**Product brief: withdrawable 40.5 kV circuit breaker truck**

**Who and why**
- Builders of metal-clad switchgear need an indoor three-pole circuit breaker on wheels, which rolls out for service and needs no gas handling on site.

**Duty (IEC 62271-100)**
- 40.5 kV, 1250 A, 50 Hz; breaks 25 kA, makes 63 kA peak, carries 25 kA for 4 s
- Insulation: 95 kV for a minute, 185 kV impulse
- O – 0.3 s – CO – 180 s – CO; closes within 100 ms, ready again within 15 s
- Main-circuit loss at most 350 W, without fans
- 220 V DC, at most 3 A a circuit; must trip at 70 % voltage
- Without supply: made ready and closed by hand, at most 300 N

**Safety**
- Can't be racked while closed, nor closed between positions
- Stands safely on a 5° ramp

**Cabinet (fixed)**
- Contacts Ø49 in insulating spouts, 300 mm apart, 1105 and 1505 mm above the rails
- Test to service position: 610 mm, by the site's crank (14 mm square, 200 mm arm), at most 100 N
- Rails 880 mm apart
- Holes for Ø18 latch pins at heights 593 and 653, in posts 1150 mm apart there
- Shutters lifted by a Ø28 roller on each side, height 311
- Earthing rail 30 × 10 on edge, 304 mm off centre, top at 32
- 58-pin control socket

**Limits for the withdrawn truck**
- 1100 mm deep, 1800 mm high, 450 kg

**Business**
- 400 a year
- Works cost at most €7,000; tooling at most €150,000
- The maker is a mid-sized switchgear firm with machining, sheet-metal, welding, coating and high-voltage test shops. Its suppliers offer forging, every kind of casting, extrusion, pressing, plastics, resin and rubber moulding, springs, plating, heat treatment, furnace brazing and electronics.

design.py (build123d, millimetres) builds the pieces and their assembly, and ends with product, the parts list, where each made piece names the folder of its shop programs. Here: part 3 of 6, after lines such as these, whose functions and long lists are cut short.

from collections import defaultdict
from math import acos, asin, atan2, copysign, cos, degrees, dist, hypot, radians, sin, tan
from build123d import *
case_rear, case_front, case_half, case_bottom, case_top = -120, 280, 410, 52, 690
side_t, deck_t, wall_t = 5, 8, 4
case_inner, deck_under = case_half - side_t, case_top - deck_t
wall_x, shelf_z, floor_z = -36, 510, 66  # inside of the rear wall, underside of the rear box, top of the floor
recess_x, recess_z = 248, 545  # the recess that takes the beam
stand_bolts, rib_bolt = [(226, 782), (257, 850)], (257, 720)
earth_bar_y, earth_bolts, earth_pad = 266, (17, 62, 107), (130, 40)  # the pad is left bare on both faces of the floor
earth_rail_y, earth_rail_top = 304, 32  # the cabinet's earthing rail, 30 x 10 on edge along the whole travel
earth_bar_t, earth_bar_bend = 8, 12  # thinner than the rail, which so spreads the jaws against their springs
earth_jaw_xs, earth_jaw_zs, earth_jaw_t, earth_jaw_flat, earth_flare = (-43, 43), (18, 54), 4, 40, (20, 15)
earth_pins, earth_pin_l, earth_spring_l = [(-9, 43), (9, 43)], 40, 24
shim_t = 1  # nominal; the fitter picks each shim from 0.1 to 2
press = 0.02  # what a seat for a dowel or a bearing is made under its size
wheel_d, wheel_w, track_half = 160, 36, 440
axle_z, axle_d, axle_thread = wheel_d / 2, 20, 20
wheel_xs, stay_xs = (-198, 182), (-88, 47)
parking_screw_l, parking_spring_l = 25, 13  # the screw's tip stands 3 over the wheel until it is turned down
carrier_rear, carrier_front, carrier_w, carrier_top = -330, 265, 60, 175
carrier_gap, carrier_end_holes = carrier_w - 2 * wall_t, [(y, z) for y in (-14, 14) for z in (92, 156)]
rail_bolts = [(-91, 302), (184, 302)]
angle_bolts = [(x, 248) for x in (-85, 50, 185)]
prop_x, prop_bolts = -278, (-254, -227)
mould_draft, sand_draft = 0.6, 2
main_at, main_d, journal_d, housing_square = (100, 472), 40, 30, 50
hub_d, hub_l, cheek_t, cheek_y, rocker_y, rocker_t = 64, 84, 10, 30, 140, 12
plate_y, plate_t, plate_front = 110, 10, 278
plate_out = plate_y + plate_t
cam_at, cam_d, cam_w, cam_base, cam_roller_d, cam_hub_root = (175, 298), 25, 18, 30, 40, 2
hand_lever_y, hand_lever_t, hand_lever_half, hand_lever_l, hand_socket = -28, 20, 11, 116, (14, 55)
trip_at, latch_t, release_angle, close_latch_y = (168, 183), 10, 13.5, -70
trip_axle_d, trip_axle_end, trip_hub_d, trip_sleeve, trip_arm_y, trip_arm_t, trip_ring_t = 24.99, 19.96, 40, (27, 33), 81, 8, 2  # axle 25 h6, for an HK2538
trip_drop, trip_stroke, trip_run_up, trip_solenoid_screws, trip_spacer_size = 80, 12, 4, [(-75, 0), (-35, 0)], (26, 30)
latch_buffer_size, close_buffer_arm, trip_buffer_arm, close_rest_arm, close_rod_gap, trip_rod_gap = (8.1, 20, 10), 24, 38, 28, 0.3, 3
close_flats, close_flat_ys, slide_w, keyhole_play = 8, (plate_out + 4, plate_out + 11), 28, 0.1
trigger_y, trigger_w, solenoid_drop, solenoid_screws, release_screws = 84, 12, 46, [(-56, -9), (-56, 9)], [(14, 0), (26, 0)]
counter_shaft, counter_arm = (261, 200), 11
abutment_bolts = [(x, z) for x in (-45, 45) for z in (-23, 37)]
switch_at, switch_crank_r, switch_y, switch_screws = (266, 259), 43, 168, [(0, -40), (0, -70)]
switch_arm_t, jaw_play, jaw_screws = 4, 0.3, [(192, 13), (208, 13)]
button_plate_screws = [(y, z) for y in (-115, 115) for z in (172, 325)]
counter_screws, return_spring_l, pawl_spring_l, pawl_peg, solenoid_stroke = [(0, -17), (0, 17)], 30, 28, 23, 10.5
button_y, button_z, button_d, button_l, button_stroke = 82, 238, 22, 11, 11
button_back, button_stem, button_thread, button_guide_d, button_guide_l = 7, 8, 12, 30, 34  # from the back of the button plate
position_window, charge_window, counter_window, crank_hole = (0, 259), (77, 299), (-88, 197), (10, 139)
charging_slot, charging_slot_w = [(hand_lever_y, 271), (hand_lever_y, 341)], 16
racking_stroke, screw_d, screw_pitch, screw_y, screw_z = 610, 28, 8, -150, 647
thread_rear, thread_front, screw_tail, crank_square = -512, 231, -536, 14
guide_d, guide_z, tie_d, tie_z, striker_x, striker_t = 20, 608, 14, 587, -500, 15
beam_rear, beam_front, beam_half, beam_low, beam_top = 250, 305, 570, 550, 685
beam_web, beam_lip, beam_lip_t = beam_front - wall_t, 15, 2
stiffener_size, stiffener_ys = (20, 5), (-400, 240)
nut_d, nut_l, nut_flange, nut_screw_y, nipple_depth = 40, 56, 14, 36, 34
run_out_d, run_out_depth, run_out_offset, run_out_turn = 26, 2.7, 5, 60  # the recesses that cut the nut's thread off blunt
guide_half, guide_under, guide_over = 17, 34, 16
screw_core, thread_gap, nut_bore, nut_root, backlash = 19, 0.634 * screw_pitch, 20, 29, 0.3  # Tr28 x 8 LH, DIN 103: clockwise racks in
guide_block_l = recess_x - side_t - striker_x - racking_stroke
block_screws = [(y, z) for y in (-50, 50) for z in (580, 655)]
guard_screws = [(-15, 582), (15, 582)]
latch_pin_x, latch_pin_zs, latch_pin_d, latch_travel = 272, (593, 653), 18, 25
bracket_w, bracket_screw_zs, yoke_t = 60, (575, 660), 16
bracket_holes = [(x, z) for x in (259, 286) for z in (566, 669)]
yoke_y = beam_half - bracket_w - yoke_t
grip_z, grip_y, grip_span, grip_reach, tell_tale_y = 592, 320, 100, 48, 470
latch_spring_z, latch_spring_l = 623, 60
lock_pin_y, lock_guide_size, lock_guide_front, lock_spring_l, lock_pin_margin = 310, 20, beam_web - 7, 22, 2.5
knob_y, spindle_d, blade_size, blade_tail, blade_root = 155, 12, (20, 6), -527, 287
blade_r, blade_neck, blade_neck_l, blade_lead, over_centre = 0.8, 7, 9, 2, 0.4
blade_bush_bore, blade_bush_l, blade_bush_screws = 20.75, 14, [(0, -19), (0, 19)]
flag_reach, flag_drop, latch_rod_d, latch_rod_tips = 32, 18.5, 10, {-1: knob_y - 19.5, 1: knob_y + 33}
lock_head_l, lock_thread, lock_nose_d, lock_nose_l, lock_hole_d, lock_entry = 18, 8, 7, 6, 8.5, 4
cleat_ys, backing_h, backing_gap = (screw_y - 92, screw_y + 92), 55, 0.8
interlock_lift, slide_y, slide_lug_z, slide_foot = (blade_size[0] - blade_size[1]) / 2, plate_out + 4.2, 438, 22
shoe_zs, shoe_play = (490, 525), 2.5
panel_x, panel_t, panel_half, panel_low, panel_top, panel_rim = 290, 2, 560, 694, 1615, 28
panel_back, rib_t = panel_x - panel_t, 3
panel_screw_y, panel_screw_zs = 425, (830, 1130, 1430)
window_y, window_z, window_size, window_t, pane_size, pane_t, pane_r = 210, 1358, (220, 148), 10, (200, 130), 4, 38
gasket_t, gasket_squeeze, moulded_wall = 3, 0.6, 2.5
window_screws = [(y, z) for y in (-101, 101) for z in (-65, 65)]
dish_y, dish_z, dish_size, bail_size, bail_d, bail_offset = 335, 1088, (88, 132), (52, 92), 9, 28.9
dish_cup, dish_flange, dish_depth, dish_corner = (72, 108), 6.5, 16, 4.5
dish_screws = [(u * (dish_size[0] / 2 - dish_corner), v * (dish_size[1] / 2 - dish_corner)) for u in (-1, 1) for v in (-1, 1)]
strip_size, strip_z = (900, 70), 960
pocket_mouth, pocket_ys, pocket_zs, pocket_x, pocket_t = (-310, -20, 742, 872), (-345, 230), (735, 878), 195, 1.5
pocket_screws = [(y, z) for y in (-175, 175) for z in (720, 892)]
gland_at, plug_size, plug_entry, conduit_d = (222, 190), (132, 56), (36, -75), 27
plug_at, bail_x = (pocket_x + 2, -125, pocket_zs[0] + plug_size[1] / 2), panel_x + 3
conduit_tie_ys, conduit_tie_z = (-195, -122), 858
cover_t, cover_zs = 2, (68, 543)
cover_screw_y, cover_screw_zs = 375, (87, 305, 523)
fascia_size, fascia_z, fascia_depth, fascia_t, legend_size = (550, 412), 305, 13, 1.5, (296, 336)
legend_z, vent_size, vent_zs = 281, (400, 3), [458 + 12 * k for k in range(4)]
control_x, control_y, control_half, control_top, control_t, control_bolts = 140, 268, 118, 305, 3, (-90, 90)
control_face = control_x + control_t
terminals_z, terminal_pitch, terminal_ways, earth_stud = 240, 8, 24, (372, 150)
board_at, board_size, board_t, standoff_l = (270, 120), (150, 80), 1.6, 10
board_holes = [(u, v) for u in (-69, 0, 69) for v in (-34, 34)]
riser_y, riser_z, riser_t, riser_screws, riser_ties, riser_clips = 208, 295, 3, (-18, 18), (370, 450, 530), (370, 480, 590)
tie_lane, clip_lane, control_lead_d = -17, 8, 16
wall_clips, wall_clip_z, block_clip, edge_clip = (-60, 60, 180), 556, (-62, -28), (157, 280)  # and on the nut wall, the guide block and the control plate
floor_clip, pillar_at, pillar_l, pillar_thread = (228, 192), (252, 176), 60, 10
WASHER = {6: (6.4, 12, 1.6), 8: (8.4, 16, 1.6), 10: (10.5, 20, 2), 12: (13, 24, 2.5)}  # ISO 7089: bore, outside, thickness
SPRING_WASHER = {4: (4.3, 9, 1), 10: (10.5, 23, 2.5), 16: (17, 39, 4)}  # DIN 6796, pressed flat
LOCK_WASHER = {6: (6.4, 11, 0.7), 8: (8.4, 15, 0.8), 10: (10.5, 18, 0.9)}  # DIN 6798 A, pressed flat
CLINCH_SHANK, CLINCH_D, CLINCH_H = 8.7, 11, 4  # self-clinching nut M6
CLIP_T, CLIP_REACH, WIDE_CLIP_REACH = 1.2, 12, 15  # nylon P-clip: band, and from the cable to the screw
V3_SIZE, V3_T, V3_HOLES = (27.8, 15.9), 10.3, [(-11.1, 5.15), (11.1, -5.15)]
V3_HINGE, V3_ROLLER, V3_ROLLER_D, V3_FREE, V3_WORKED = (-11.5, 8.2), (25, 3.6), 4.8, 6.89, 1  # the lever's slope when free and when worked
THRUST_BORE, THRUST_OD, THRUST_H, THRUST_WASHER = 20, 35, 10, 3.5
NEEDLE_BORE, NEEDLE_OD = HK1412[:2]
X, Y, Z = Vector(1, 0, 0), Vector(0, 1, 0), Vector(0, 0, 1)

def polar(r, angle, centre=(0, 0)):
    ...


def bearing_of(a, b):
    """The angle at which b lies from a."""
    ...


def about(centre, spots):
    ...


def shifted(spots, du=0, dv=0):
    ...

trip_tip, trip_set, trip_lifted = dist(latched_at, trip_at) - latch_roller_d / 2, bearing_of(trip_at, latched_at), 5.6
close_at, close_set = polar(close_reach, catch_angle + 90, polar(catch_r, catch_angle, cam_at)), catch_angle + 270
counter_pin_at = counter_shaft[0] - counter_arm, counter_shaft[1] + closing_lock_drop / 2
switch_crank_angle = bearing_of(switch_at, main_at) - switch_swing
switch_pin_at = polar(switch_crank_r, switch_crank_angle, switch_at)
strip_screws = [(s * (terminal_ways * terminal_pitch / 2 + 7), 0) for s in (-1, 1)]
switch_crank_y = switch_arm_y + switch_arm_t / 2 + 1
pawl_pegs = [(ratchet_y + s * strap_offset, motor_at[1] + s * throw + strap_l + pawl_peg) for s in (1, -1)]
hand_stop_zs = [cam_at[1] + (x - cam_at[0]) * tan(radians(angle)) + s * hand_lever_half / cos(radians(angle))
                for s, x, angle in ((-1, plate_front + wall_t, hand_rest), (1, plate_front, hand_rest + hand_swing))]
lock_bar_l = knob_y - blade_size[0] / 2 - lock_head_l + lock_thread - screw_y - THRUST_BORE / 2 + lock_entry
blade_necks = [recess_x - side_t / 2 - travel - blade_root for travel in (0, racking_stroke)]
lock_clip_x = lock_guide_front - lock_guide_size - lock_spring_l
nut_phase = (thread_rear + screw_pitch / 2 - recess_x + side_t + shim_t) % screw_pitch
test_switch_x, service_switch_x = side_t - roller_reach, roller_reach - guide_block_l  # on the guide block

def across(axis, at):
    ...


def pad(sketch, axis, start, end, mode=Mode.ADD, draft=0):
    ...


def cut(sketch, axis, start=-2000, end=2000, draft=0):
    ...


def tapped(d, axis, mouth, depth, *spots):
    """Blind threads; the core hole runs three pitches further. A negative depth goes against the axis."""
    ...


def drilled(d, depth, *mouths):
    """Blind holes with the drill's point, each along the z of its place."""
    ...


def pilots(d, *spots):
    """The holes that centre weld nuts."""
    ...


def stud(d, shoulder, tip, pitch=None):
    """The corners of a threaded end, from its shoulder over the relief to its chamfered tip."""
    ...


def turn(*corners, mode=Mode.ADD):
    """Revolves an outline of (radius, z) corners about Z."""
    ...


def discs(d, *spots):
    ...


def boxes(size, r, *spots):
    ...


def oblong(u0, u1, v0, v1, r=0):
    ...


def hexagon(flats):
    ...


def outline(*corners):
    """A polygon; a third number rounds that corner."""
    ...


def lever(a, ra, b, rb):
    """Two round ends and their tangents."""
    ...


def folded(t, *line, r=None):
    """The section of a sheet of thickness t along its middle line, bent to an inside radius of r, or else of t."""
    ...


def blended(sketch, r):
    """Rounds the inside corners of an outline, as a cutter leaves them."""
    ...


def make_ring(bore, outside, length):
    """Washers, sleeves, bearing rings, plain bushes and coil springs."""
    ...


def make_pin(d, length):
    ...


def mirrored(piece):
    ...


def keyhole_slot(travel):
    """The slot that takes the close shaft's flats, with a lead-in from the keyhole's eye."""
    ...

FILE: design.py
def make_interlock_slide():
    """The knob's blade lifts it; its slot then leaves the close shaft 2 degrees at most, of the 5.5 that free the spring.
    A closed breaker's rocker stands on its lug, so that the knob can't turn.
    """
    x, z = close_at
    with BuildPart() as part:
        pad(oblong(x - slide_w / 2, x + slide_w / 2, z - slide_foot, shoe_zs[1] + 15), "Y", 0, side_t)
        cut(discs(NEEDLE_BORE + 0.6, close_at) + keyhole_slot(-interlock_lift), "Y")
        for u, v in about(cam_at, abutment_bolts[2:]):
            cut(lever((u, v - 0.1), 6.1, (u, v - interlock_lift - over_centre + 0.1), 6.1), "Y")
        cut(discs(8, (x, slide_lug_z)), "Y")
        cut(discs(6, *[(x, v) for v in shoe_zs]), "Y")
    return part.part


def make_slide_shoe():
    """Its slots let the fitter set it 0.2 over the locked blade."""
    x, top = close_at[0], screw_z + blade_size[1] / 2 + side_t / 2 + 0.2
    with BuildPart() as part:
        pad(folded(side_t, (-side_t / 2, shoe_zs[0] - 15), (-side_t / 2, top), (knob_y - slide_y + 14, top)), "X", x - slide_w / 2, x + slide_w / 2)
        for z in shoe_zs:
            cut(lever((x, z - shoe_play), 3.3, (x, z + shoe_play), 3.3), "Y")
    return part.part


def make_slide_stud():
    shoulder, head = slide_y - plate_out - 0.2, slide_y - plate_out + side_t + 0.2
    with BuildPart() as part:
        turn((0, head), (6, head), (6, shoulder), *stud(10, shoulder, -plate_t), (0, -plate_t))
        pad(hexagon(19), "Z", head, head + 4)
    return part.part


def make_slide_washer():
    return make_ring(10.2, 22, slide_y - plate_out - 0.2)


def make_release_bracket():
    """Comes out with its solenoid, after two screws that lie clear of the closing spring. Its tab seats the trigger's return spring."""
    x = trigger_w / 2 + return_spring_l + 1.5
    with BuildPart() as part:
        pad(folded(3, (-78, 1.5), (x, 1.5), (x, 34)), "Y", -15, 15)
        cut(discs(4.5, *solenoid_screws) + discs(4, *release_screws), "Z")
        cut(discs(4, (0, plate_y - trigger_y)), "X")
    return part.part


def make_solenoid_frame():
    with BuildPart() as part:
        pad(oblong(-21, 21, 0, 46, 3), "X", -76, -20)
        cut(discs(14.2, (0, 23)), "X", -76, -40)
        cut(discs(6.2, (0, 23)), "X")
        cut(discs(4, *solenoid_screws), "Z", 0, 9)
    return part.part


def make_solenoid_plunger():
    with BuildPart() as part:
        pad(discs(14), "X", -90, -40 - solenoid_stroke)
        pad(discs(6), "X", -60, -trigger_w / 2 - 0.5)
        fillet(part.edges().sort_by(Axis.X)[-1], 2.5)
    return part.part


def make_trip_bracket():
    """Like the release bracket, with its solenoid lower down, at the end of the trip lever's long arm."""
    x, low = trigger_w / 2 + return_spring_l + 1.5, solenoid_drop - trip_drop
    with BuildPart() as part:
        pad(folded(3, (-88, 1.5), (x, 1.5), (x, 37)), "Y", low - 15, 15)
        cut(outline((-90, low + 15), (-45, low + 15, 5), (0, 16), (-90, 16)) + outline((-20, low - 16), (50, low - 16), (50, -15), (20, -15, 5)), "Z")
        cut(discs(4.5, *shifted(trip_solenoid_screws, 0, low)) + discs(4, *release_screws), "Z")
        cut(discs(4, (0, plate_y - trip_arm_y)), "X")
    return part.part


def make_trip_solenoid_frame():
    axis = plate_y - trip_arm_y - 3
    with BuildPart() as part:
        pad(oblong(-28, 28, 0, 2 * axis, 3), "X", -90, -20)
        cut(discs(20.2, (0, axis)), "X", -90, -42)
        cut(discs(6.2, (0, axis)), "X")
        cut(discs(4, *trip_solenoid_screws), "Z", 0, 9)
    return part.part


def make_trip_solenoid_plunger():
    with BuildPart() as part:
        pad(discs(20), "X", -104, -42 - trip_stroke)
        pad(discs(6), "X", -60, -trigger_w / 2 - trip_run_up)
        fillet(part.edges().sort_by(Axis.X)[-1], 2.5)
    return part.part


def make_latch_buffer():
    """Fluororubber of 80 Shore A, which gives back little of a blow"""
    return make_ring(*latch_buffer_size)


def trigger_spring_l(lifted):
    return return_spring_l - (solenoid_drop + 6) * tan(radians(lifted))


def make_return_spring(lifted=0, wire=1):
    return make_ring(12 - 2 * wire, 12, trigger_spring_l(lifted))


def make_trip_return_spring():
    return make_return_spring(trip_lifted, 1.3)


def make_button_plate():
    with BuildPart() as part:
        pad(oblong(-plate_out - 4, plate_out + 4, 162, 335, 4) + oblong(hand_lever_y - 28, hand_lever_y + 28, 320, hand_stop_zs[1] + 14, 6), "X", 0, wall_t)
        cut(oblong(hand_lever_y - hand_lever_t / 2 - 1, hand_lever_y + hand_lever_t / 2 + 6, *hand_stop_zs, 0.5), "X")  # its ends stop the charging lever
        cut(discs(5.5, *button_plate_screws), "X")
        cut(discs(button_guide_d + 0.2, (-button_y, button_z), (button_y, button_z)), "X")
        cut(discs(4, *pawl_pegs), "X")
        cut(boxes((32, 40), 2, position_window, charge_window), "X")
        cut(boxes((30.2, 24.2), 0, counter_window) + boxes((8, 22), 1, (counter_window[0] - 17, counter_pin_at[1])), "X")
        cut(discs(3, *about(counter_window, counter_screws)), "X")
    return part.part


def make_button_guide():
    """A nut on its threaded neck draws its rim against the button plate"""
    r, bore, floor, seat = button_guide_d / 2, button_d / 2 + 0.25, button_back - button_stroke, button_back - return_spring_l
    neck, rim = floor - 4, wall_t + 3
    with BuildPart() as part:
        turn((4.05, -button_guide_l), (8, -button_guide_l), (8, neck), *stud(button_guide_d, wall_t, neck, 1.5)[::-1], (r + 2, wall_t), (r + 2, rim),
             (r - 1, rim), (r - 1, 15), (bore, 15), (bore, floor), (6.25, floor), (6.25, seat), (4.05, seat))
    return part.part


def button_rod(pivot, play):
    """The origin lies in the back of the button plate."""
    tip, clip, shoulder = pivot[0] + trigger_w / 2 + play - plate_front, -button_guide_l, button_back - button_stem
    with BuildPart() as part:
        turn((0, tip), (4, tip, 3), (4, clip - 0.75), (3, clip - 0.75), (3, clip), (4, clip), (4, shoulder),
             *stud(5, shoulder, shoulder + button_thread), (0, shoulder + button_thread))
    return part.part


def make_trip_rod():
    return button_rod(trip_at, trip_rod_gap)


def make_close_rod():
    return button_rod(close_at, close_rod_gap)


def make_button():
    """Flush with the legend plate; its stem centres the spring."""
    with BuildPart() as part:
        turn((0, -button_stem), (4.9, -button_stem), (4.9, 0), (button_d / 2, 0), (button_d / 2, button_l, 2), (0, button_l))
        tapped(5, "Z", -button_stem, button_thread + 2)
    return part.part


def make_counter():
    with BuildPart() as part:
        pad(boxes((30, 24), 0), "X", -40, 0)
        pad(boxes((32, 44), 2) - discs(3.4, *counter_screws), "X", 0, 2)
        pad(boxes((28, 22), 2) - boxes((22, 8), 0), "X", 2, 9)
        cut(discs(4, (counter_shaft[0] - plate_front - wall_t, counter_shaft[1] - counter_window[1])), "Y", -15, 0)
    return part.part


def make_counter_lever():
    """On the counter's shaft; its lower edge lies on the closing lock's pin."""
    angle = bearing_of(counter_shaft, counter_pin_at)
    root = polar(4, angle - 90)
    with BuildPart() as part:
        pad(discs(3.94), "Y", -19, 0)
        pad(discs(9) + lever(root, 2, polar(counter_arm + 4, angle, root), 2), "Y", -19, -17)
    return part.part


def make_switch_body():
    """Five wafers with two contacts each, on a flange."""
    with BuildPart() as part:
        pad(lever((0, 0), 14, switch_screws[1], 8) - discs(5.5, *switch_screws), "Y", 0, 3)
        pad(discs(34), "Y", 0, 82)
        for k in range(5):
            pad(boxes((40, 56), 8), "Y", 6 + 15 * k, 18 + 15 * k)
        cut(discs(8), "Y", 0, 70)
    return part.part


def make_switch_shaft():
    with BuildPart() as part:
        pad(discs(7.92), "Y", -13, switch_y + 70)
        cut(discs(3), "Z")
        cut(discs(3, (switch_crank_y + 5, 0)), "X")
    return part.part


def make_switch_post():
    return make_ring(6, 10, switch_y - plate_out)


def make_switch_crank():
    eye = polar(switch_crank_r, switch_crank_angle)
    with BuildPart() as part:
        pad(lever((0, 0), 9, eye, 8) - discs(8) - discs(8 - press, eye), "Y", 0, 10)
        cut(discs(3, (5, 0)), "X")
    return part.part


def make_switch_arm():
    """With its jaw it forks the crank's pin, and so drives the auxiliary switch and the position drum both ways."""
    with BuildPart() as part:
        pad(discs(84) + lever((0, 4 + 20), 20, (dist(main_at, switch_pin_at) + 4, 4 + 8), 8), "Y", -switch_arm_t / 2, switch_arm_t / 2)
        cut(discs(hub_d + 0.2) + discs(6, *jaw_screws), "Y")
    return part.part


def make_switch_jaw():
    """The fitter sets its play on the pin."""
    edge, root, throat, tip = -4 - jaw_play, jaw_screws[0][0] - 8, dist(main_at, switch_at) - switch_crank_r - 8, dist(main_at, switch_pin_at) + 9
    with BuildPart() as part:
        pad(outline((root, 4), (root + 17, -14), (tip, -14, 3), (tip, edge, 3), (throat, edge, 3), (throat, 21, 3), (root, 21, 3)), "Y", -switch_arm_t / 2, switch_arm_t / 2)
        cut(discs(5, *jaw_screws), "Y")
    return part.part


def make_position_drum():
    """One flat faces the window when the breaker is open, the other when it is closed."""
    with BuildPart() as part:
        pad(discs(36) & oblong(-20, 15, -15, 20), "Y", -13, 13)
        cut(discs(8), "Y")
        cut(discs(3), "Z")
    return part.part


# Racking beam


def make_beam():
    x, low, top = beam_front - wall_t / 2, beam_low + wall_t / 2, beam_top - wall_t / 2
    with BuildPart() as part:
        pad(folded(wall_t, (beam_rear, low), (x, low), (x, top), (beam_rear, top)), "Y", -beam_half, beam_half)
        for s in (-1, 1):
            cut(lever((s * (grip_y - grip_span / 2 - latch_travel + 0.25), grip_z), 5.25, (s * (grip_y + grip_span / 2 + 1), grip_z), 5.25), "X")
            cut(discs(9, *[(s * (beam_half - bracket_w / 2), z) for z in bracket_screw_zs]), "X")
            cut(discs(7, (s * 222, 583), (s * 222, 639)), "X")
        cut(lever((tell_tale_y - latch_travel - 1, grip_z), 5.5, (tell_tale_y + 1, grip_z), 5.5), "X")
        cut(discs(38, (screw_y, screw_z)), "X")
        cut(discs(9, *shifted(block_screws, screw_y)), "X")
        cut(discs(6.6, *shifted(guard_screws, screw_y)), "X")
        cut(discs(20.2, (knob_y, screw_z)), "X")
    return part.part


def make_beam_lip():
    with BuildPart() as part:
        pad(boxes((2 * beam_lip, 2 * beam_half), 2), "Z", 0, beam_lip_t)
    return part.part


def make_beam_stiffener():
    """One inside the edge of each flange, so that the beam bears what a hand at the crank can push"""
    wide, thick = stiffener_size
    with BuildPart() as part:
        pad(oblong(0, wide, 0, thick), "Y", *stiffener_ys)
    return part.part


def make_end_bracket():
    x, y = beam_web - wall_t / 2, (bracket_w - wall_t) / 2
    with BuildPart() as part:
        pad(folded(wall_t, (beam_rear, -y), (x, -y), (x, y), (beam_rear, y)), "Z", beam_low + 2 * wall_t, beam_top - 2 * wall_t)
        cut(discs(latch_pin_d + 0.3, *[(latch_pin_x, z) for z in latch_pin_zs]), "Y")
        cut(discs(6, *bracket_holes), "Y")
        cut(pilots(8, *[(0, z) for z in bracket_screw_zs]), "X")
    return part.part


def make_spring_tab():
    with BuildPart() as part:
        pad(oblong(-14, beam_web - latch_pin_x, -13, 15) - discs(10.5), "Y", -wall_t / 2, wall_t / 2)
    return part.part


def make_latch_yoke():
    with BuildPart() as part:
        pad(oblong(beam_web - 40.5, beam_web - 0.5, grip_z - 17, latch_pin_zs[1] + 14), "Y", -yoke_t / 2, yoke_t / 2)
        cut(discs(12, *[(latch_pin_x, z) for z in latch_pin_zs]), "Y")
        cut(discs(latch_rod_d + 0.2, (latch_pin_x, latch_spring_z)), "Y")
    return part.part


def make_latch_bar():
    with BuildPart() as part:
        pad(oblong(grip_y - grip_span / 2 - 15, yoke_y, -15, 15), "X", -6, 0)
        cut(discs(6.6, (grip_y - grip_span / 2, 0), (grip_y + grip_span / 2, 0), (tell_tale_y, 0)), "X")
        cut(discs(10.6, (lock_pin_y, 0)) + lever((lock_pin_y, 0), 3.3, (lock_pin_y + latch_travel + 1, 0), 3.3), "X")
    return part.part

def make_latch_rod_left():
    """Guides the latch's spring. Until the latch is home its tip stands in the way of the knob's flag"""
    return make_pin(latch_rod_d, yoke_y + yoke_t + latch_rod_tips[-1])


def make_latch_rod_right():
    return make_pin(latch_rod_d, yoke_y + yoke_t - latch_rod_tips[1])


def make_latch_lock_pin():
    """The nut wall holds its head out of the latch bar's keyhole; once the truck leaves the test position, the beam can't be unlatched"""
    clip, neck, head = lock_clip_x - recess_x, lock_guide_front - lock_pin_margin - recess_x, beam_web + lock_pin_margin - recess_x
    with BuildPart() as part:
        turn((0, 0), (4, 0, 1.5), (4, clip - 0.75), (3, clip - 0.75), (3, clip), (4, clip), (4, neck), (3, neck), (3, head), (5, head),
             (5, head + wall_t - 0.5), (4.5, head + wall_t), (0, head + wall_t))
    return part.part


def make_lock_pin_guide():
    """Welded into the beam; it also backs the latch bar"""
    with BuildPart() as part:
        pad(oblong(-lock_guide_size / 2, lock_guide_size / 2, beam_low + wall_t - grip_z, 12) - discs(8.2), "X", -lock_guide_size, 0)
    return part.part


def make_lock_pin_spring():
    return make_ring(9, 11, lock_spring_l)


def make_latch_pin():
    r, length = latch_pin_d / 2, bracket_w + 20
    with BuildPart() as part:
        turn((0, -yoke_t), *stud(12, 0, -yoke_t)[::-1], (r, 0), (r, length, 6), (0, length))
    return part.part


def make_latch_spring():
    return make_ring(11.4, 14, latch_spring_l)


def make_beam_handle():
    y = grip_span / 2
    with BuildPart() as part:
        with BuildLine():
            FilletPolyline((0, -y), (grip_reach, -y), (grip_reach, y), (0, y), radius=16)
        sweep(across("X", 0) * discs(10, (-y, 0)))
        tapped(6, "X", 0, 14, (-y, 0), (y, 0))
    return part.part


def make_tell_tale():
    """Shows the latches' place, and fouls the cabinet's door until they are home."""
    with BuildPart() as part:
        turn((0, 0), (5, 0), (5, 62, 3), (0, 62))
        tapped(6, "Z", 0, 14)
    return part.part


def thread_groove(crest, root, wide):
    """One turn of a left-hand 30 degree trapezoidal groove about Z, from the radius crest, where it is wide, to root."""
    over = 0.5 if crest > root else -0.5
    half = lambda r: wide / 2 - (crest - r) * tan(radians(15)) * (1 if crest > root else -1)
    section = Plane.XZ * outline(*[(r, s * half(r)) for r, s in ((crest + over, -1), (crest + over, 1), (root, 1), (root, -1))])
    return Solid.sweep(section.face(), Wire([Edge.make_helix(screw_pitch, screw_pitch, crest, lefthand=True)]), is_frenet=True)


def lead_screw_ends():
    """Along Z from the thread's rear end: tail, run-out, thrust collar, journal, and the square for the crank."""
    z = lambda x: x - thread_rear
    r, square, end = screw_d / 2, z(beam_web + 16), z(beam_front + 29)
    with BuildPart(mode=Mode.PRIVATE) as ends:
        turn((0, z(screw_tail)), (7, z(screw_tail)), (8, z(screw_tail + 1)), (8, 0), (9, 0), (9, z(recess_x - 4)),
             (r, z(recess_x - 4)), (r, z(recess_x + 4)), (9.98, z(recess_x + 4)), (9.98, square), (9, square), (9, end - 1), (8, end), (0, end))
        cut(discs(screw_d) - boxes((crank_square, crank_square), 0), "Z", square)
        cut(discs(6, (0, z(beam_web + 9))), "X")
        drilled(lock_hole_d, lock_entry + 0.6, *[toward(way * THRUST_BORE / 2 + Z * z(latch_pin_x), -way) for way in (X, Y, -X, -Y)])  # the lock bar enters these
    return ends.part


def make_lead_screw():
    """The thread is a pattern of eight turns."""
    groove, length, step = thread_groove(screw_d / 2, screw_core / 2, thread_gap), thread_front - thread_rear, 8 * screw_pitch
    with BuildPart() as turns:
        pad(discs(screw_d), "Z", 0, step)
        for z in range(-screw_pitch, step + screw_pitch, screw_pitch):
            add(Pos(0, 0, z) * groove, mode=Mode.SUBTRACT, clean=False)
    first, *others = [turns.solid().translate(Z * z, transform=True) for z in range(0, length, step)]
    with BuildPart() as part:
        add(first.fuse(*others, glue=True), clean=False)
        cut(discs(2 * screw_d), "Z", length)
        add(lead_screw_ends(), clean=False)
    return part.part


def run_out_at(face_z, out):
    """The middle of the recess in an end of the nut: off the axis, toward where the thread would thin to a feather."""
    halved = 360 * (nut_phase + screw_pitch / 2 - face_z) / screw_pitch
    return polar(run_out_offset, halved - out * run_out_turn)


def make_racking_nut():
    """Along Z, with its flange's face on z = 0; its thread starts blunt at both ends"""
    groove = thread_groove(nut_bore / 2, nut_root / 2, thread_gap + backlash)
    with BuildPart() as part:
        pad(discs(nut_d), "Z", -nut_l, 0)
        pad(boxes((42, 2 * nut_screw_y + 22), 4), "Z", -nut_flange, 0)
        cut(discs(nut_bore), "Z")
        for k in range(nut_l // screw_pitch + 3):
            add(Pos(0, 0, nut_phase - k * screw_pitch) * groove, mode=Mode.SUBTRACT)
        for z, out in ((0, 1), (-nut_l, -1)):
            cut(discs(run_out_d, run_out_at(z, out)), "Z", z, z - out * run_out_depth)
        cut(discs(8, (0, -nut_screw_y), (0, nut_screw_y)), "Z")
        cut(discs(6, (0, -nipple_depth)), "Y", -nut_d, 0)
    return part.part


def make_nut_shim():
    """Picked so that a hole of the screw faces the lock bar at the test stop; the striker's shim does the same at the service stop"""
    with BuildPart() as part:
        pad(boxes((42, 2 * nut_screw_y + 22), 4) - discs(screw_d + 4) - discs(9, (0, -nut_screw_y), (0, nut_screw_y)), "Z", -shim_t, 0)
    return part.part


def make_guide_block():
    """The striker meets its rear face in the service position. It carries both position switches"""
    tee = oblong(-guide_block_l, 0, -guide_half, guide_half) + oblong(-nut_flange, 0, -nut_screw_y - 11, nut_screw_y + 11)
    with BuildPart() as part:
        pad(blended(tee, 11), "Z", -guide_under, guide_over)
        cut(discs(23), "X")
        cut(discs(tie_d + 1, (0, tie_z - guide_z)), "X")
        cut(discs(8, (-guide_block_l / 2, 0)), "Y", -guide_half, 0)  # M8 x 1, for the earthing brush
        cut(discs(8, (-nut_screw_y, 0), (nut_screw_y, 0)), "X")
        tapped(3, "Z", -guide_under, 7, *[(test_switch_x + v, u) for u, v in V3_HOLES])
        tapped(3, "Y", guide_half, -7, *[(service_switch_x - v, -u) for u, v in V3_HOLES])
        tapped(4, "Y", guide_half, -7, *shifted([block_clip], 0, CLIP_REACH))
    return part.part


def make_bearing_block():
    """Holds the screw in a bush between two thrust bearings"""
    low, top = beam_low + 15, beam_top - 11
    with BuildPart() as part:
        pad(oblong(-25, 25, low, top), "X", recess_x, beam_web)
        pad(oblong(-62, 62, low, top), "X", beam_web - 12, beam_web)
        cut(discs(23, (0, screw_z)), "X")
        cut(discs(35.5, (0, screw_z)), "X", recess_x, recess_x + 14)
        cut(discs(35.5, (0, screw_z)), "X", beam_web - 10, beam_web)
        tapped(12, "X", recess_x, 24, (0, guide_z))
        tapped(10, "X", recess_x, 24, (0, tie_z))
        cut(discs(10.2, (latch_pin_x, screw_z)), "Y", 0, 25)
        cut(discs(latch_rod_d + 1, (latch_pin_x, latch_spring_z)), "Y")
        cut(discs(8, *block_screws), "X")
        tapped(6, "X", beam_web, -14, *guard_screws)
    return part.part


def make_screw_collar():
    with BuildPart() as part:
        pad(discs(30) - discs(20), "Z", 0, 16)
        cut(discs(6, (0, 9)), "X")
    return part.part


def make_crank_guard():
    with BuildPart() as part:
        pad(outline((-26, 570, 6), (26, 570, 6), (26, screw_z + 27, 12), (-26, screw_z + 27, 12)), "X", 0, 10)
        pad(discs(48, (0, screw_z)), "X", 10, 30)
        cut(discs(36, (0, screw_z)), "X")
        cut(discs(6.6, *guard_screws), "X")
    return part.part


def make_guide_rod():
    length, end, r = recess_x - striker_x - shim_t, recess_x - screw_tail, guide_d / 2 - 0.025
    with BuildPart() as part:
        turn((0, -20), *stud(12, 0, -20)[::-1], (r - 0.5, 0), (r, 0.5), (r, length - 0.5), (r - 0.5, length), *stud(12, length, end), (0, end))
    return part.part


def make_striker_rod():
    end = recess_x - screw_tail - 6
    with BuildPart() as part:
        turn((0, -20), *stud(10, 0, -20)[::-1], (tie_d / 2, 0), (tie_d / 2, end - 8), (3, end), (0, end))
    return part.part


def make_striker():
    with BuildPart() as part:
        pad(blended(lever((0, 0), 15, (0, tie_z - guide_z), 10) + lever((0, -8), 10, (21, -13), 6), 3), "X", -striker_t, 0)  # its nose works the service switch
        cut(discs(12.2) + discs(tie_d + 0.2, (0, tie_z - guide_z)), "X")
    return part.part


def make_knob_bush():
    with BuildPart() as part:
        turn((6.05, -15), (8.8, -15), (8.8, -10.2), (10, -9), (10, 0), (27, 0), (27, 9, 2), (6.05, 9))
        cut(oblong(-2, 12, -2, 12), "Z", -15, -10.2)  # the spindle's pin stops at both ends of this quarter
    return part.part


def make_knob():
    with BuildPart() as part:
        turn((6, 0), (12, 0), (12, 12), (28, 12), (28, 17), (11, 17), (11, 32), (14, 36), (14, 60, 3), (0, 60), (0, 34), (6, 34))
        cut(discs(4, (0, 25)), "X")
    return part.part


def make_knob_spindle():
    """Along Z, with z = 0 in the beam's face."""
    with BuildPart() as part:
        turn((0, -24), (8, -24), (8, -15.1), (spindle_d / 2 - 0.02, -15.1), (spindle_d / 2 - 0.02, 42), (0, 42))
        cut(boxes((blade_size[1] + 0.1, 30), 0), "Z", -24, blade_root - beam_front)
        cut(discs(4, (0, 34.2), (0, -12.6)), "X")
    return part.part


def blade_notches():
    """The corners of the notches on both sides of each neck; their shoulders have a lead-in."""
    half, edge = blade_neck_l / 2, blade_size[0] / 2
    flank = [(half, blade_neck / 2), (half, edge - blade_lead), (half + 2 * blade_lead, edge + blade_lead)]
    notch = flank + [(-u, v) for u, v in flank[::-1]]
    return [[(x + u, s * v) for u, v in notch[::s]] for x in blade_necks for s in (1, -1)]


def make_interlock_blade():
    """Turned on edge, it lifts the interlock slide and lets the lock bar out of the screw.
    Its necks stand in the nut wall in the test and service positions; anywhere else it can't be turned back.
    """
    with BuildPart() as part:
        pad(boxes(blade_size, blade_r), "X", blade_tail - blade_root, 0)
        for notch in blade_notches():
            cut(outline(*notch), "Z")
    return part.part


def make_blade_bush():
    """On the nut wall. The blade turns and slides in it on its four corners, and it is longer than a neck, so the blade can't drop"""
    low, high = blade_bush_screws
    with BuildPart() as part:
        pad(oblong(-15, 15, low[1] - 6, high[1] + 6), "X", 0, blade_bush_l)
        cut(discs(blade_bush_bore) + discs(4.5, low, high), "X")
    return part.part


def make_knob_flag():
    """On the blade's edge. It turns down between the two latch rods, so the screw is freed only with both latches home"""
    wide, thick = blade_size
    with BuildPart() as part:
        pad(oblong(wide / 2, flag_reach, -flag_drop, thick / 2), "X", -thick / 2, thick / 2)
    return part.part


def make_lock_bar():
    """Holds the screw until the knob is turned"""
    with BuildPart() as part:
        turn((0, 0), *stud(6, lock_thread, 0)[::-1], (5, lock_thread), (5, lock_bar_l - lock_nose_l), (lock_nose_d / 2, lock_bar_l - lock_nose_l),
             (lock_nose_d / 2, lock_bar_l, 1), (0, lock_bar_l))
    return part.part


def make_lock_bar_head(grinding_stock=0):
    """Its hardened face presses on the blade, and so holds the knob in both positions"""
    with BuildPart() as part:
        turn((0, -grinding_stock), (7.5 - grinding_stock, -grinding_stock), (8, 0.5), (8, lock_head_l), (0, lock_head_l))
        tapped(6, "Z", lock_head_l, -lock_thread - 2)
    return part.part


# Front panel and covers


def make_front_panel():
    x, y, z = -panel_t / 2, panel_half - panel_t / 2, panel_top - panel_t / 2
    relief = 2 * panel_t + 0.5
    with BuildPart() as part:
        pad(folded(panel_t, (-panel_rim, -y), (x, -y), (x, y), (-panel_rim, y)), "Z", panel_low, panel_top - relief)
        pad(folded(panel_t, (x, panel_low), (x, z), (-panel_rim, z)), "Y", relief - panel_half, panel_half - relief)
        for s in (-1, 1):
            cut(boxes([side - 10 for side in pane_size], 34, (s * window_y, window_z)), "X")
            cut(discs(4.5, *shifted(window_screws, s * window_y, window_z), *shifted(dish_screws, s * dish_y, dish_z)), "X")
            cut(boxes((73, 111), 3, (s * dish_y, dish_z)), "X")
            cut(discs(9, *[(s * panel_screw_y, z) for z in panel_screw_zs]), "X")
        cut(oblong(*pocket_mouth, 12), "X")
        cut(discs(6.6, *pocket_screws), "X")
    return part.part


def make_panel_rib_right():
    x, y, low, top = panel_back - rib_t / 2, -rib_t / 2, 705, panel_screw_zs[-1] + 30
    with BuildPart() as part:
        pad(folded(rib_t, (207, y), (x, y), (x, 36)), "Z", low, top)
        cut(outline((200, 907), (207, 907), (252, 1149), (266, top), (200, top)), "Y")
        cut(discs(11, *stand_bolts, rib_bolt), "Y")
        cut(discs(9, *[(panel_screw_y - case_inner, z) for z in panel_screw_zs]), "X")
    return part.part


def make_panel_rib_left():
    return mirrored(make_panel_rib_right())


def barrel():
    """The window's opening, bowed on all four sides."""
    u, v = pane_size[0] / 2 - 4, pane_size[1] / 2 - 3
    corners = [(u - 8, v - 12), (8 - u, v - 12), (8 - u, 12 - v), (u - 8, 12 - v)]
    with BuildSketch(mode=Mode.PRIVATE) as sketch:
        with BuildLine():
            for k, crown in enumerate(((0, v), (-u, 0), (0, -v), (u, 0))):
                ThreePointArc(corners[k], crown, corners[(k + 1) % 4])
        make_face()
        fillet(sketch.vertices(), 20)
    return sketch.sketch


def pane_outline(grown=0):
    return boxes([side + 2 * grown for side in pane_size], pane_r + grown)


def levels(x):
    """The faces that a moulding has at that depth."""
    return faces().filter_by(Axis.X).filter_by_position(Axis.X, x - 0.01, x + 0.01)


def level(x):
    return levels(x).sort_by(SortBy.AREA)[-1]


def make_window_frame():
    """A shell. Behind it a lip presses the pane on its gasket, a rib centres it, and four bosses take the inserts"""
    roof, lip = window_t - moulded_wall, gasket_t - gasket_squeeze + pane_t
    with BuildPart() as part:
        pad(boxes(window_size, 10), "X", 0, window_t, draft=1)
        cut(barrel(), "X")
        fillet(part.edges().group_by(Axis.X)[-1], 2)
        cut(boxes([side - 2 * moulded_wall for side in window_size], 10 - moulded_wall), "X", 0, roof, draft=1)
        fillet(level(roof).outer_wire().edges(), 0.6)
        pad(pane_outline(2), "X", roof, lip - 3, draft=1)
        cut(pane_outline(0.7), "X", 0, lip, draft=1)
        fillet(level(lip).edges(), 0.5)
        cut(barrel(), "X", lip, roof)
        pad(discs(9, *window_screws), "X", roof, 0, draft=1)
        fillet([edge for root in level(roof).inner_wires() for edge in root.edges()], 0.6)
        cut(discs(5, *window_screws), "X", 0, roof + 0.5, draft=mould_draft)
        fillet([edge for floor in levels(roof + 0.5) for edge in floor.edges()], 0.6)
    return part.part


def make_pane():
    with BuildPart() as part:
        pad(pane_outline(), "X", 0, pane_t)
    return part.part


def make_pane_gasket():
    with BuildPart() as part:
        pad(pane_outline() - pane_outline(-5), "X", 0, gasket_t)
    return part.part


def dish_moulding():
    """Its flange is hollow behind, but for the screws' bosses"""
    roof, boss = dish_flange - moulded_wall, 3.6
    pad(boxes(dish_size, dish_corner), "X", 0, dish_flange, draft=1)
    bosses = boxes((4 * boss, 4 * boss), boss, *[(y + copysign(boss, y), z + copysign(boss, z)) for y, z in dish_screws])
    hollow = (boxes([side - 2 * moulded_wall for side in dish_size], 0) - bosses).face()
    corners = [v for v in hollow.vertices() if max(2 * abs(v.X) - dish_size[0], 2 * abs(v.Y) - dish_size[1]) > -2 * moulded_wall - 0.01]
    cut(Sketch([hollow.fillet_2d(0.8, corners)]), "X", 0, roof, draft=1)
    pad(boxes(dish_cup, 4), "X", roof, -dish_depth, draft=1)
    fillet(level(roof).edges(), 0.6)
    cut(boxes((dish_cup[0] - 2 * moulded_wall, bail_size[1] + bail_d + 1.5), 1.5), "X", dish_flange, moulded_wall - dish_depth, draft=1)
    fillet(level(moulded_wall - dish_depth).edges(), 1)
    fillet(level(-dish_depth).edges(), 3)
    cut(discs(4.5, *dish_screws), "X")


def make_handle_dish():
    with BuildPart() as part:
        dish_moulding()
        cut(discs(3, (bail_x - panel_x, -bail_offset)), "Z")
    return part.part


def bail_casting():
    reach, half = bail_size[0] + bail_d / 2, (bail_size[1] + bail_d) / 2
    pad(outline((-4.5, -half), (reach, -half, 7), (reach, half, 7), (-4.5, half), (-4.5, half - bail_d), (reach - bail_d, half - bail_d, 3),
                (reach - bail_d, bail_d - half, 3), (-4.5, bail_d - half)), "Y", -4, 4)
    fillet(edges().filter_by(lambda e: abs(e.center().Y) > 3 and e.center().X > 0), 2)
    cut(oblong(-5, 0, -5, 5) - discs(8), "Z")


def make_bail():
    """A folding handle; it swings about Z."""
    with BuildPart() as part:
        bail_casting()
        cut(discs(3.2), "Z")
    return part.part


def make_instruction_strip():
    with BuildPart() as part:
        pad(boxes(strip_size, 2), "X", 0, 1)
    return part.part


def make_plug_pocket():
    front, back, low, top = panel_back - pocket_t / 2, pocket_x - pocket_t / 2, pocket_zs[0] - pocket_t / 2, pocket_zs[1] + pocket_t / 2
    with BuildPart() as part:
        pad(folded(pocket_t, (front, low - 26), (front, low), (back, low), (back, top), (front, top), (front, top + 26)), "Y", *pocket_ys)
        cut(discs(6, *pocket_screws), "X")
        cut(boxes((6, 3), 1, *[(y, conduit_tie_z + z) for y in conduit_tie_ys for z in (-6, 6)]), "X")  # the coiled lead is tied here for delivery
        cut(discs(conduit_d + 8, gland_at), "Z", low - 2, low + 2)
    return part.part


def make_pocket_end():
    with BuildPart() as part:
        pad(oblong(pocket_x, panel_back - 3, *pocket_zs, pocket_t), "Y", -pocket_t / 2, pocket_t / 2)
    return part.part


def make_control_plug():
    """A 58-pin hood with a side entry, laid in the pocket while the truck is out of its cabinet."""
    with BuildPart() as part:
        pad(boxes(plug_size, 3), "X", 0, 14)
        pad(outline((14, -63), (72, -63, 8), (72, 40, 12), (50, 63, 8), (14, 63)), "Z", -plug_size[1] / 2, plug_size[1] / 2)
        pad(Pos(plug_entry[0], 0) * hexagon(36), "Y", plug_entry[1], -63)
    return part.part


def make_conduit_gland():
    with BuildPart() as part:
        pad(discs(32), "Z", -12, 0)
        pad(hexagon(41), "Z", 0, 8)
        pad(discs(39), "Z", 8, 28)
        cut(discs(24), "Z")
        cut(discs(conduit_d + 0.2), "Z", 8, 28)
    return part.part


def make_cover():
    with BuildPart() as part:
        pad(oblong(-case_inner, case_inner, *cover_zs, 3) - boxes([side - 30 for side in fascia_size], 6, (0, fascia_z)), "X", 0, cover_t)
        cut(discs(6.6, *[(s * cover_screw_y, z) for s in (-1, 1) for z in cover_screw_zs]), "X")
    return part.part


def fascia_openings():
    cut(discs(button_d + 8, *shifted([(-button_y, button_z), (button_y, button_z), crank_hole], 0, -fascia_z)), "X")
    cut(boxes((32, 32), 2, *shifted([position_window, charge_window], 0, -fascia_z)), "X")
    cut(boxes((30, 24), 2, *shifted([counter_window], 0, -fascia_z)), "X")
    low, high = shifted(charging_slot, 0, -fascia_z)
    cut(lever(low, charging_slot_w / 2, high, charging_slot_w / 2), "X")


def make_fascia():
    x, relief = -fascia_t / 2, 2 * fascia_t + 0.3
    y, z = (side / 2 for side in fascia_size)
    with BuildPart() as part:
        pad(folded(fascia_t, (-fascia_depth, -y - x), (x, -y - x), (x, y + x), (-fascia_depth, y + x)), "Z", relief - z, z - relief)
        pad(folded(fascia_t, (-fascia_depth, -z - x), (x, -z - x), (x, z + x), (-fascia_depth, z + x)), "Y", relief - y, y - relief)
        fascia_openings()
        cut(boxes(vent_size, 1, *[(0, height - fascia_z) for height in vent_zs]), "X")
    return part.part


def make_legend_plate():
    with BuildPart() as part:
        pad(boxes(legend_size, 3, (0, legend_z - fascia_z)), "X", 0, 1)
        fascia_openings()
    return part.part


# Controls


def make_control_plate():
    """Carries the terminals and the relay board."""
    x, z = control_x + control_t / 2, floor_z + control_t / 2
    with BuildPart() as part:
        pad(folded(control_t, (control_x + 32, z), (x, z), (x, control_top)), "Y", control_y - control_half, control_y + control_half)
        cut(discs(6.6, *[(control_x + 20, control_y + y) for y in control_bolts]), "Z")
        cut(discs(4, *shifted(strip_screws, control_y, terminals_z), *shifted([edge_clip], CLIP_REACH)), "X")
        cut(discs(4.2, *about(board_at, board_holes)), "X")
        cut(discs(4.5, pillar_at), "X")
        cut(discs(6, earth_stud), "X")
        cut(discs(CLINCH_SHANK, *[(riser_y + y, riser_z) for y in riser_screws]), "X")
    return part.part


def make_cable_riser():
    """Runs from the control plate up to the deck, with a row of bridges for cable ties and one of threads for clips."""
    x, z = control_face + riser_t / 2, deck_under - riser_t / 2
    with BuildPart() as part:
        pad(folded(riser_t, (x, riser_z - 12), (x, z), (x + 30, z)), "Y", -32, 32)
        cut(discs(6.6, *[(y, riser_z) for y in riser_screws]), "X")
        cut(discs(6.6, *[(control_face + 20, y) for y in riser_screws]), "Z")
        cut(boxes((4, 8), 1.5, *[(tie_lane + s * 7, z) for s in (-1, 1) for z in riser_ties]), "X")
        cut(discs(4, *[(clip_lane + WIDE_CLIP_REACH, z) for z in riser_clips]), "X")
    return part.part


def make_terminal_strip():
    half = terminal_ways * terminal_pitch / 2
    ways = [terminal_pitch * (k + 0.5) - half for k in range(terminal_ways)]
    with BuildPart() as part:
        pad(oblong(0, 26, -16, 16), "Y", -half - 1, half + 1)
        pad(oblong(-half - 13, half + 13, -8, 8, 3) - discs(4.5, *strip_screws), "X", 0, 8)
        cut(discs(5.5, *[(y, z) for y in ways for z in (-8, 8)]), "X", 20, 26)
    return part.part


def make_relay_board():
    with BuildPart() as part:
        pad(boxes(board_size, 3) - discs(3.2, *board_holes), "Z", 0, board_t)
    return part.part


# Where each copy stands, what carries it, and when it goes in

places, bodies, joins, order = defaultdict(list), defaultdict(list, truck=[]), [], []
joints, stops, loops, couples, followers, springs, drives = [], [], [], [], [], [], []
holds, switches = {}, {}


def put(piece, *spots, body=None):
    """Adds copies of a piece and gives their names."""
    names = [f"{piece}-{len(places[piece]) + k + 1}" for k in range(len(spots))]
    places[piece] += spots
    if body:
        bodies[body] += names
    return names


def fit(steps, names, way=None, travel=60, to=None, by=None):
    """A step of assembly; the copies may be joined to others."""
    steps.append({"put": names} | ({"from": way, "travel": travel} if way is not None else {}))
    if to:
        joins.extend([name, other, by] for name, other in zip(names, to * len(names)))
    return names


def group(steps, name, inner, way, travel):
    steps += [{"group": name, "steps": inner}, {"put": ["@" + name], "from": way, "travel": travel}]


def mould_over(steps, skin, inserts):
    steps.append({"put": skin, "in_place": "poured"})
    joins.extend([skin[0], insert, "overmould"] for insert in inserts)


def toward(point, way):
    """Puts a piece's origin on a point, with its z along a way."""
    return Plane(point, x_dir=Z if abs(way.X) == 1 else Y if abs(way.X) > 0.01 else X, z_dir=way).location


def at_y(spot, y):
    return Vector(spot[0], y, spot[1])


def swung(spot, y, angle=0):
    return Pos(at_y(spot, y)) * Rot(0, -angle, 0)


def fasten(steps, piece, points, way, body=None, travel=None):
    """Screws, washers or nuts whose bearing faces lie on the points and look against the way."""
    length = float(piece.rpartition("x")[2]) if "x" in piece.split()[-1] else 20
    return fit(steps, put(piece, *[toward(point, way) for point in points], body=body), way, travel or length + 3)


def locked(steps, piece, points, way, body=None, travel=None):
    """Screws or nuts on serrated washers, whose teeth also cut through the paint and so earth the sheet."""
    d = int(piece.split()[-1][1:].partition("x")[0])
    fasten(steps, f"Lock washer M{d}", points, way, body, travel)
    fasten(steps, piece, [Vector(point) + way * LOCK_WASHER[d][2] for point in points], way, body, travel)


def weld_nuts(steps, d, points, way, sheet, body=None):
    fit(steps, put(f"Weld nut M{d}", *[toward(point, way) for point in points], body=body), way, 10, sheet, "weld")


def cross_pin(steps, piece, centre, way, body, to):
    length = float(piece.rpartition("x")[2])
    origin = Vector(centre) + way * length / (-2 if piece.startswith("Dowel") else 2)
    return fit(steps, put(piece, toward(origin, way), body=body), way, length + 2, to, "press")


def ball_bearing(steps, size, point, way, inner, outer):
    """Both rings, from the face on which they seat."""
    return fit(steps, put(f"Bearing {size} inner", toward(point, way), body=inner) + put(f"Bearing {size} outer", toward(point, way), body=outer), way, 40)


def hinge(name, on, at, axis, limits=None, **more):
    joints.append({"name": name, "type": "hinge", "on": on, "moves": name, "at": at, "axis": axis} | ({"range": limits} if limits else {}) | more)


def slide(name, on, at, axis, limits, **more):
    joints.append({"name": name, "type": "slide", "on": on, "moves": name, "at": at, "axis": axis, "range": limits} | more)


def stop(joint, at, *between):
    stops.append({"joint": joint, "at": at, "between": [names[0] for names in between]})


def follow(joint, way, *between):
    followers.append({"joint": joint, "between": [names[0] for names in between], "toward": way})


def coil(piece, start, way, length, first, second):
    name = put(piece, toward(start, way), body=first)
    springs.append({"copy": name[0], "from": [first, Vector(start)], "to": [second, Vector(start) + way * length]})
    return name


def clip(steps, name, d, point, up, side, reach=CLIP_REACH):
    """A P-clip whose cable lies over a point of a face, with its screw to one side."""
    band = fit(steps, put(f"P-clip {d}", Plane(point, x_dir=side, z_dir=up).location), up, 15)
    fasten(steps, "Button screw M4x8", [Vector(point) + side * reach + up * (2 * CLIP_T + 0.2)], up)
    holds[name] = {"by": band[0], "at": Vector(point) + up * (CLIP_T + d / 2), "along": up.cross(side)}


def microswitch(steps, name, plane, way, cam, slope=V3_FREE):
    """The switch's side lies on the plane, and its roller looks along the plane's y at the cam."""
    body, hinge_at = name + " switch", Pos(*V3_HINGE, V3_T / 2)
    case, pivot = put("Microswitch body", plane.location), plane.location * hinge_at
    lever_arm = put("Microswitch lever", pivot * Rot(0, 0, slope - V3_FREE) * hinge_at.inverse(), body=body)
    fit(steps, case + lever_arm, way, 25)
    hinge(body, "truck", pivot.position, -plane.z_dir, [slope - V3_FREE, slope - 0.1])
    follow(body, -1, lever_arm, cam)
    switches[name] = case[0], plane


def copies(piece, shape):
    return [spot * shape for spot in places[piece]]


SIDES = {"left": -1, "right": 1}


def lay_case():
    """MIG welded, then powder coated."""
    wall = fit(order, put("Rear wall", Pos()))
    weld_nuts(order, 6, [(control_x + 20, control_y + y, floor_z - wall_t) for y in control_bolts], -Z, wall)
    box = fit(order, put("Rear box", Pos()), Z, 40, wall, "weld")
    deck = fit(order, put("Deck", Pos(0, 0, deck_under)), Z, 40, box, "weld")
    fit(order, put("Deck cleat", *[Pos(recess_x - side_t, y, deck_under) for y in cleat_ys]), -Z, 20, deck, "weld")
    fit(order, put("Slide backing", Pos(close_at[0], slide_y - side_t - backing_gap, deck_under)), -Z, 20, deck, "weld")
    for side, s in SIDES.items():
        steps = []
        plate = fit(steps, put("Side plate", Pos(0, s * (case_half - side_t / 2), 0)))
        for d, spots in ((10, rail_bolts), (8, angle_bolts)):
            weld_nuts(steps, d, [at_y(spot, s * case_inner) for spot in spots], Y * -s, plate)
        group(order, f"{side} side", steps, Y * s, 40)
        joins.extend([plate[0], other[0], "weld"] for other in (wall, box, deck))


def lay_earth_contact():
    xs, top = [earth_bolts[1] + x for x in earth_jaw_xs], floor_z + earth_bar_t
    near, far = (earth_rail_y + s * (earth_bar_t / 2 + earth_jaw_t) for s in (-1, 1))
    pins = lambda y: [at_y(spot, y) for x in xs for spot in shifted(earth_pins, x)]
    fit(order, put("Earth bar", Pos(earth_bolts[1], 0, 0)), Z, 40)
    fasten(order, "Spring washer M10", [(x, earth_bar_y, top) for x in earth_bolts], Z)
    fasten(order, "Bolt M10x25", [(x, earth_bar_y, top + SPRING_WASHER[10][2]) for x in earth_bolts], Z)
    fasten(order, "Nut M10", [(x, earth_bar_y, floor_z - wall_t) for x in earth_bolts], -Z)
    for s in (-1, 1):
        fit(order, put("Earth jaw", *[Pos(x, earth_rail_y + s * earth_bar_t / 2, 0) * Rot(0, 0, 90 - 90 * s) for x in xs]), -Z, 40)
    fasten(order, "Earth spring", pins(far), Y)
    fasten(order, "Jaw screw", pins(near), Y, travel=55)
    fasten(order, "Washer M6", pins(near), -Y)
    fasten(order, "Lock nut M6", pins(near - WASHER[6][2]), -Y)


def lay_running_gear():
    for side, s in SIDES.items():
        out, y, steps = Y * s, s * track_half, []
        carrier = fit(steps, put("Wheel carrier " + side, Pos(0, y, 0)))
        weld_nuts(steps, 8, [(x, y, carrier_top - wall_t) for x in prop_bolts], -Z, carrier)
        weld_nuts(steps, 10, [(x, y, carrier_top - wall_t) for x in wheel_xs], -Z, carrier)
        fit(steps, put("Carrier cheek", Pos(0, s * (case_half + wall_t / 2), 0)), -out, 20, carrier, "weld")
        fit(steps, put("Carrier end", Pos(carrier_rear + wall_t / 2, y, 0) * Rot(0, 0, 90 - 90 * s)), -X, 20, carrier, "weld")
        for end, x in zip(("rear", "front"), wheel_xs):
            name, hub = f"{side} {end} wheel", []
            wheel = fit(hub, put("Wheel", toward((x, y, axle_z), Y), body=name))
            rings = [ball_bearing(hub, 6204, (x, y + 4 * k, axle_z), Y * k, None, name) for k in (-1, 1)]
            fit(hub, put("Axle", toward((x, y - carrier_gap / 2, axle_z), Y)), Y)
            joins.extend([outer, wheel[0], "press"] for _, outer in rings)
            for k in (-1, 1):
                fasten(hub, "Wheel spacer", [(x, y + k * wheel_w / 2, axle_z)], Y * k)
            group(steps, name, hub, -Z, 130)
            hinge(name, "truck", (x, y, axle_z), Y)
        fit(steps, put("Axle", *[toward((x, y - carrier_gap / 2, axle_z), Y) for x in stay_xs]), -Z)
        face = y + s * carrier_w / 2
        fasten(steps, "Washer M10", [(x, face, axle_z) for x in wheel_xs + stay_xs], out)
        fasten(steps, "Bolt M10x20", [(x, face + 2 * s, axle_z) for x in wheel_xs], out)
        fasten(steps, "Cap screw M10x20", [(x, face + 2 * s, axle_z) for x in stay_xs], out)
        fasten(steps, "Bolt M10x20", [(wheel_xs[0], s * case_half, axle_z)], -out)
        fasten(steps, "Parking spring", [(x, y, carrier_top) for x in wheel_xs], Z)
        fasten(steps, "Parking screw", [(x, y, carrier_top + parking_spring_l) for x in wheel_xs], Z, travel=40)
        group(order, f"{side} carrier", steps, out, 80)
        for x in (*stay_xs, wheel_xs[1]):
            order.append({"put": put("Bolt M10x25", toward((x, s * case_inner, axle_z), -out)), "path": [out * -60, X * (300 if x > wall_x else -300)]})
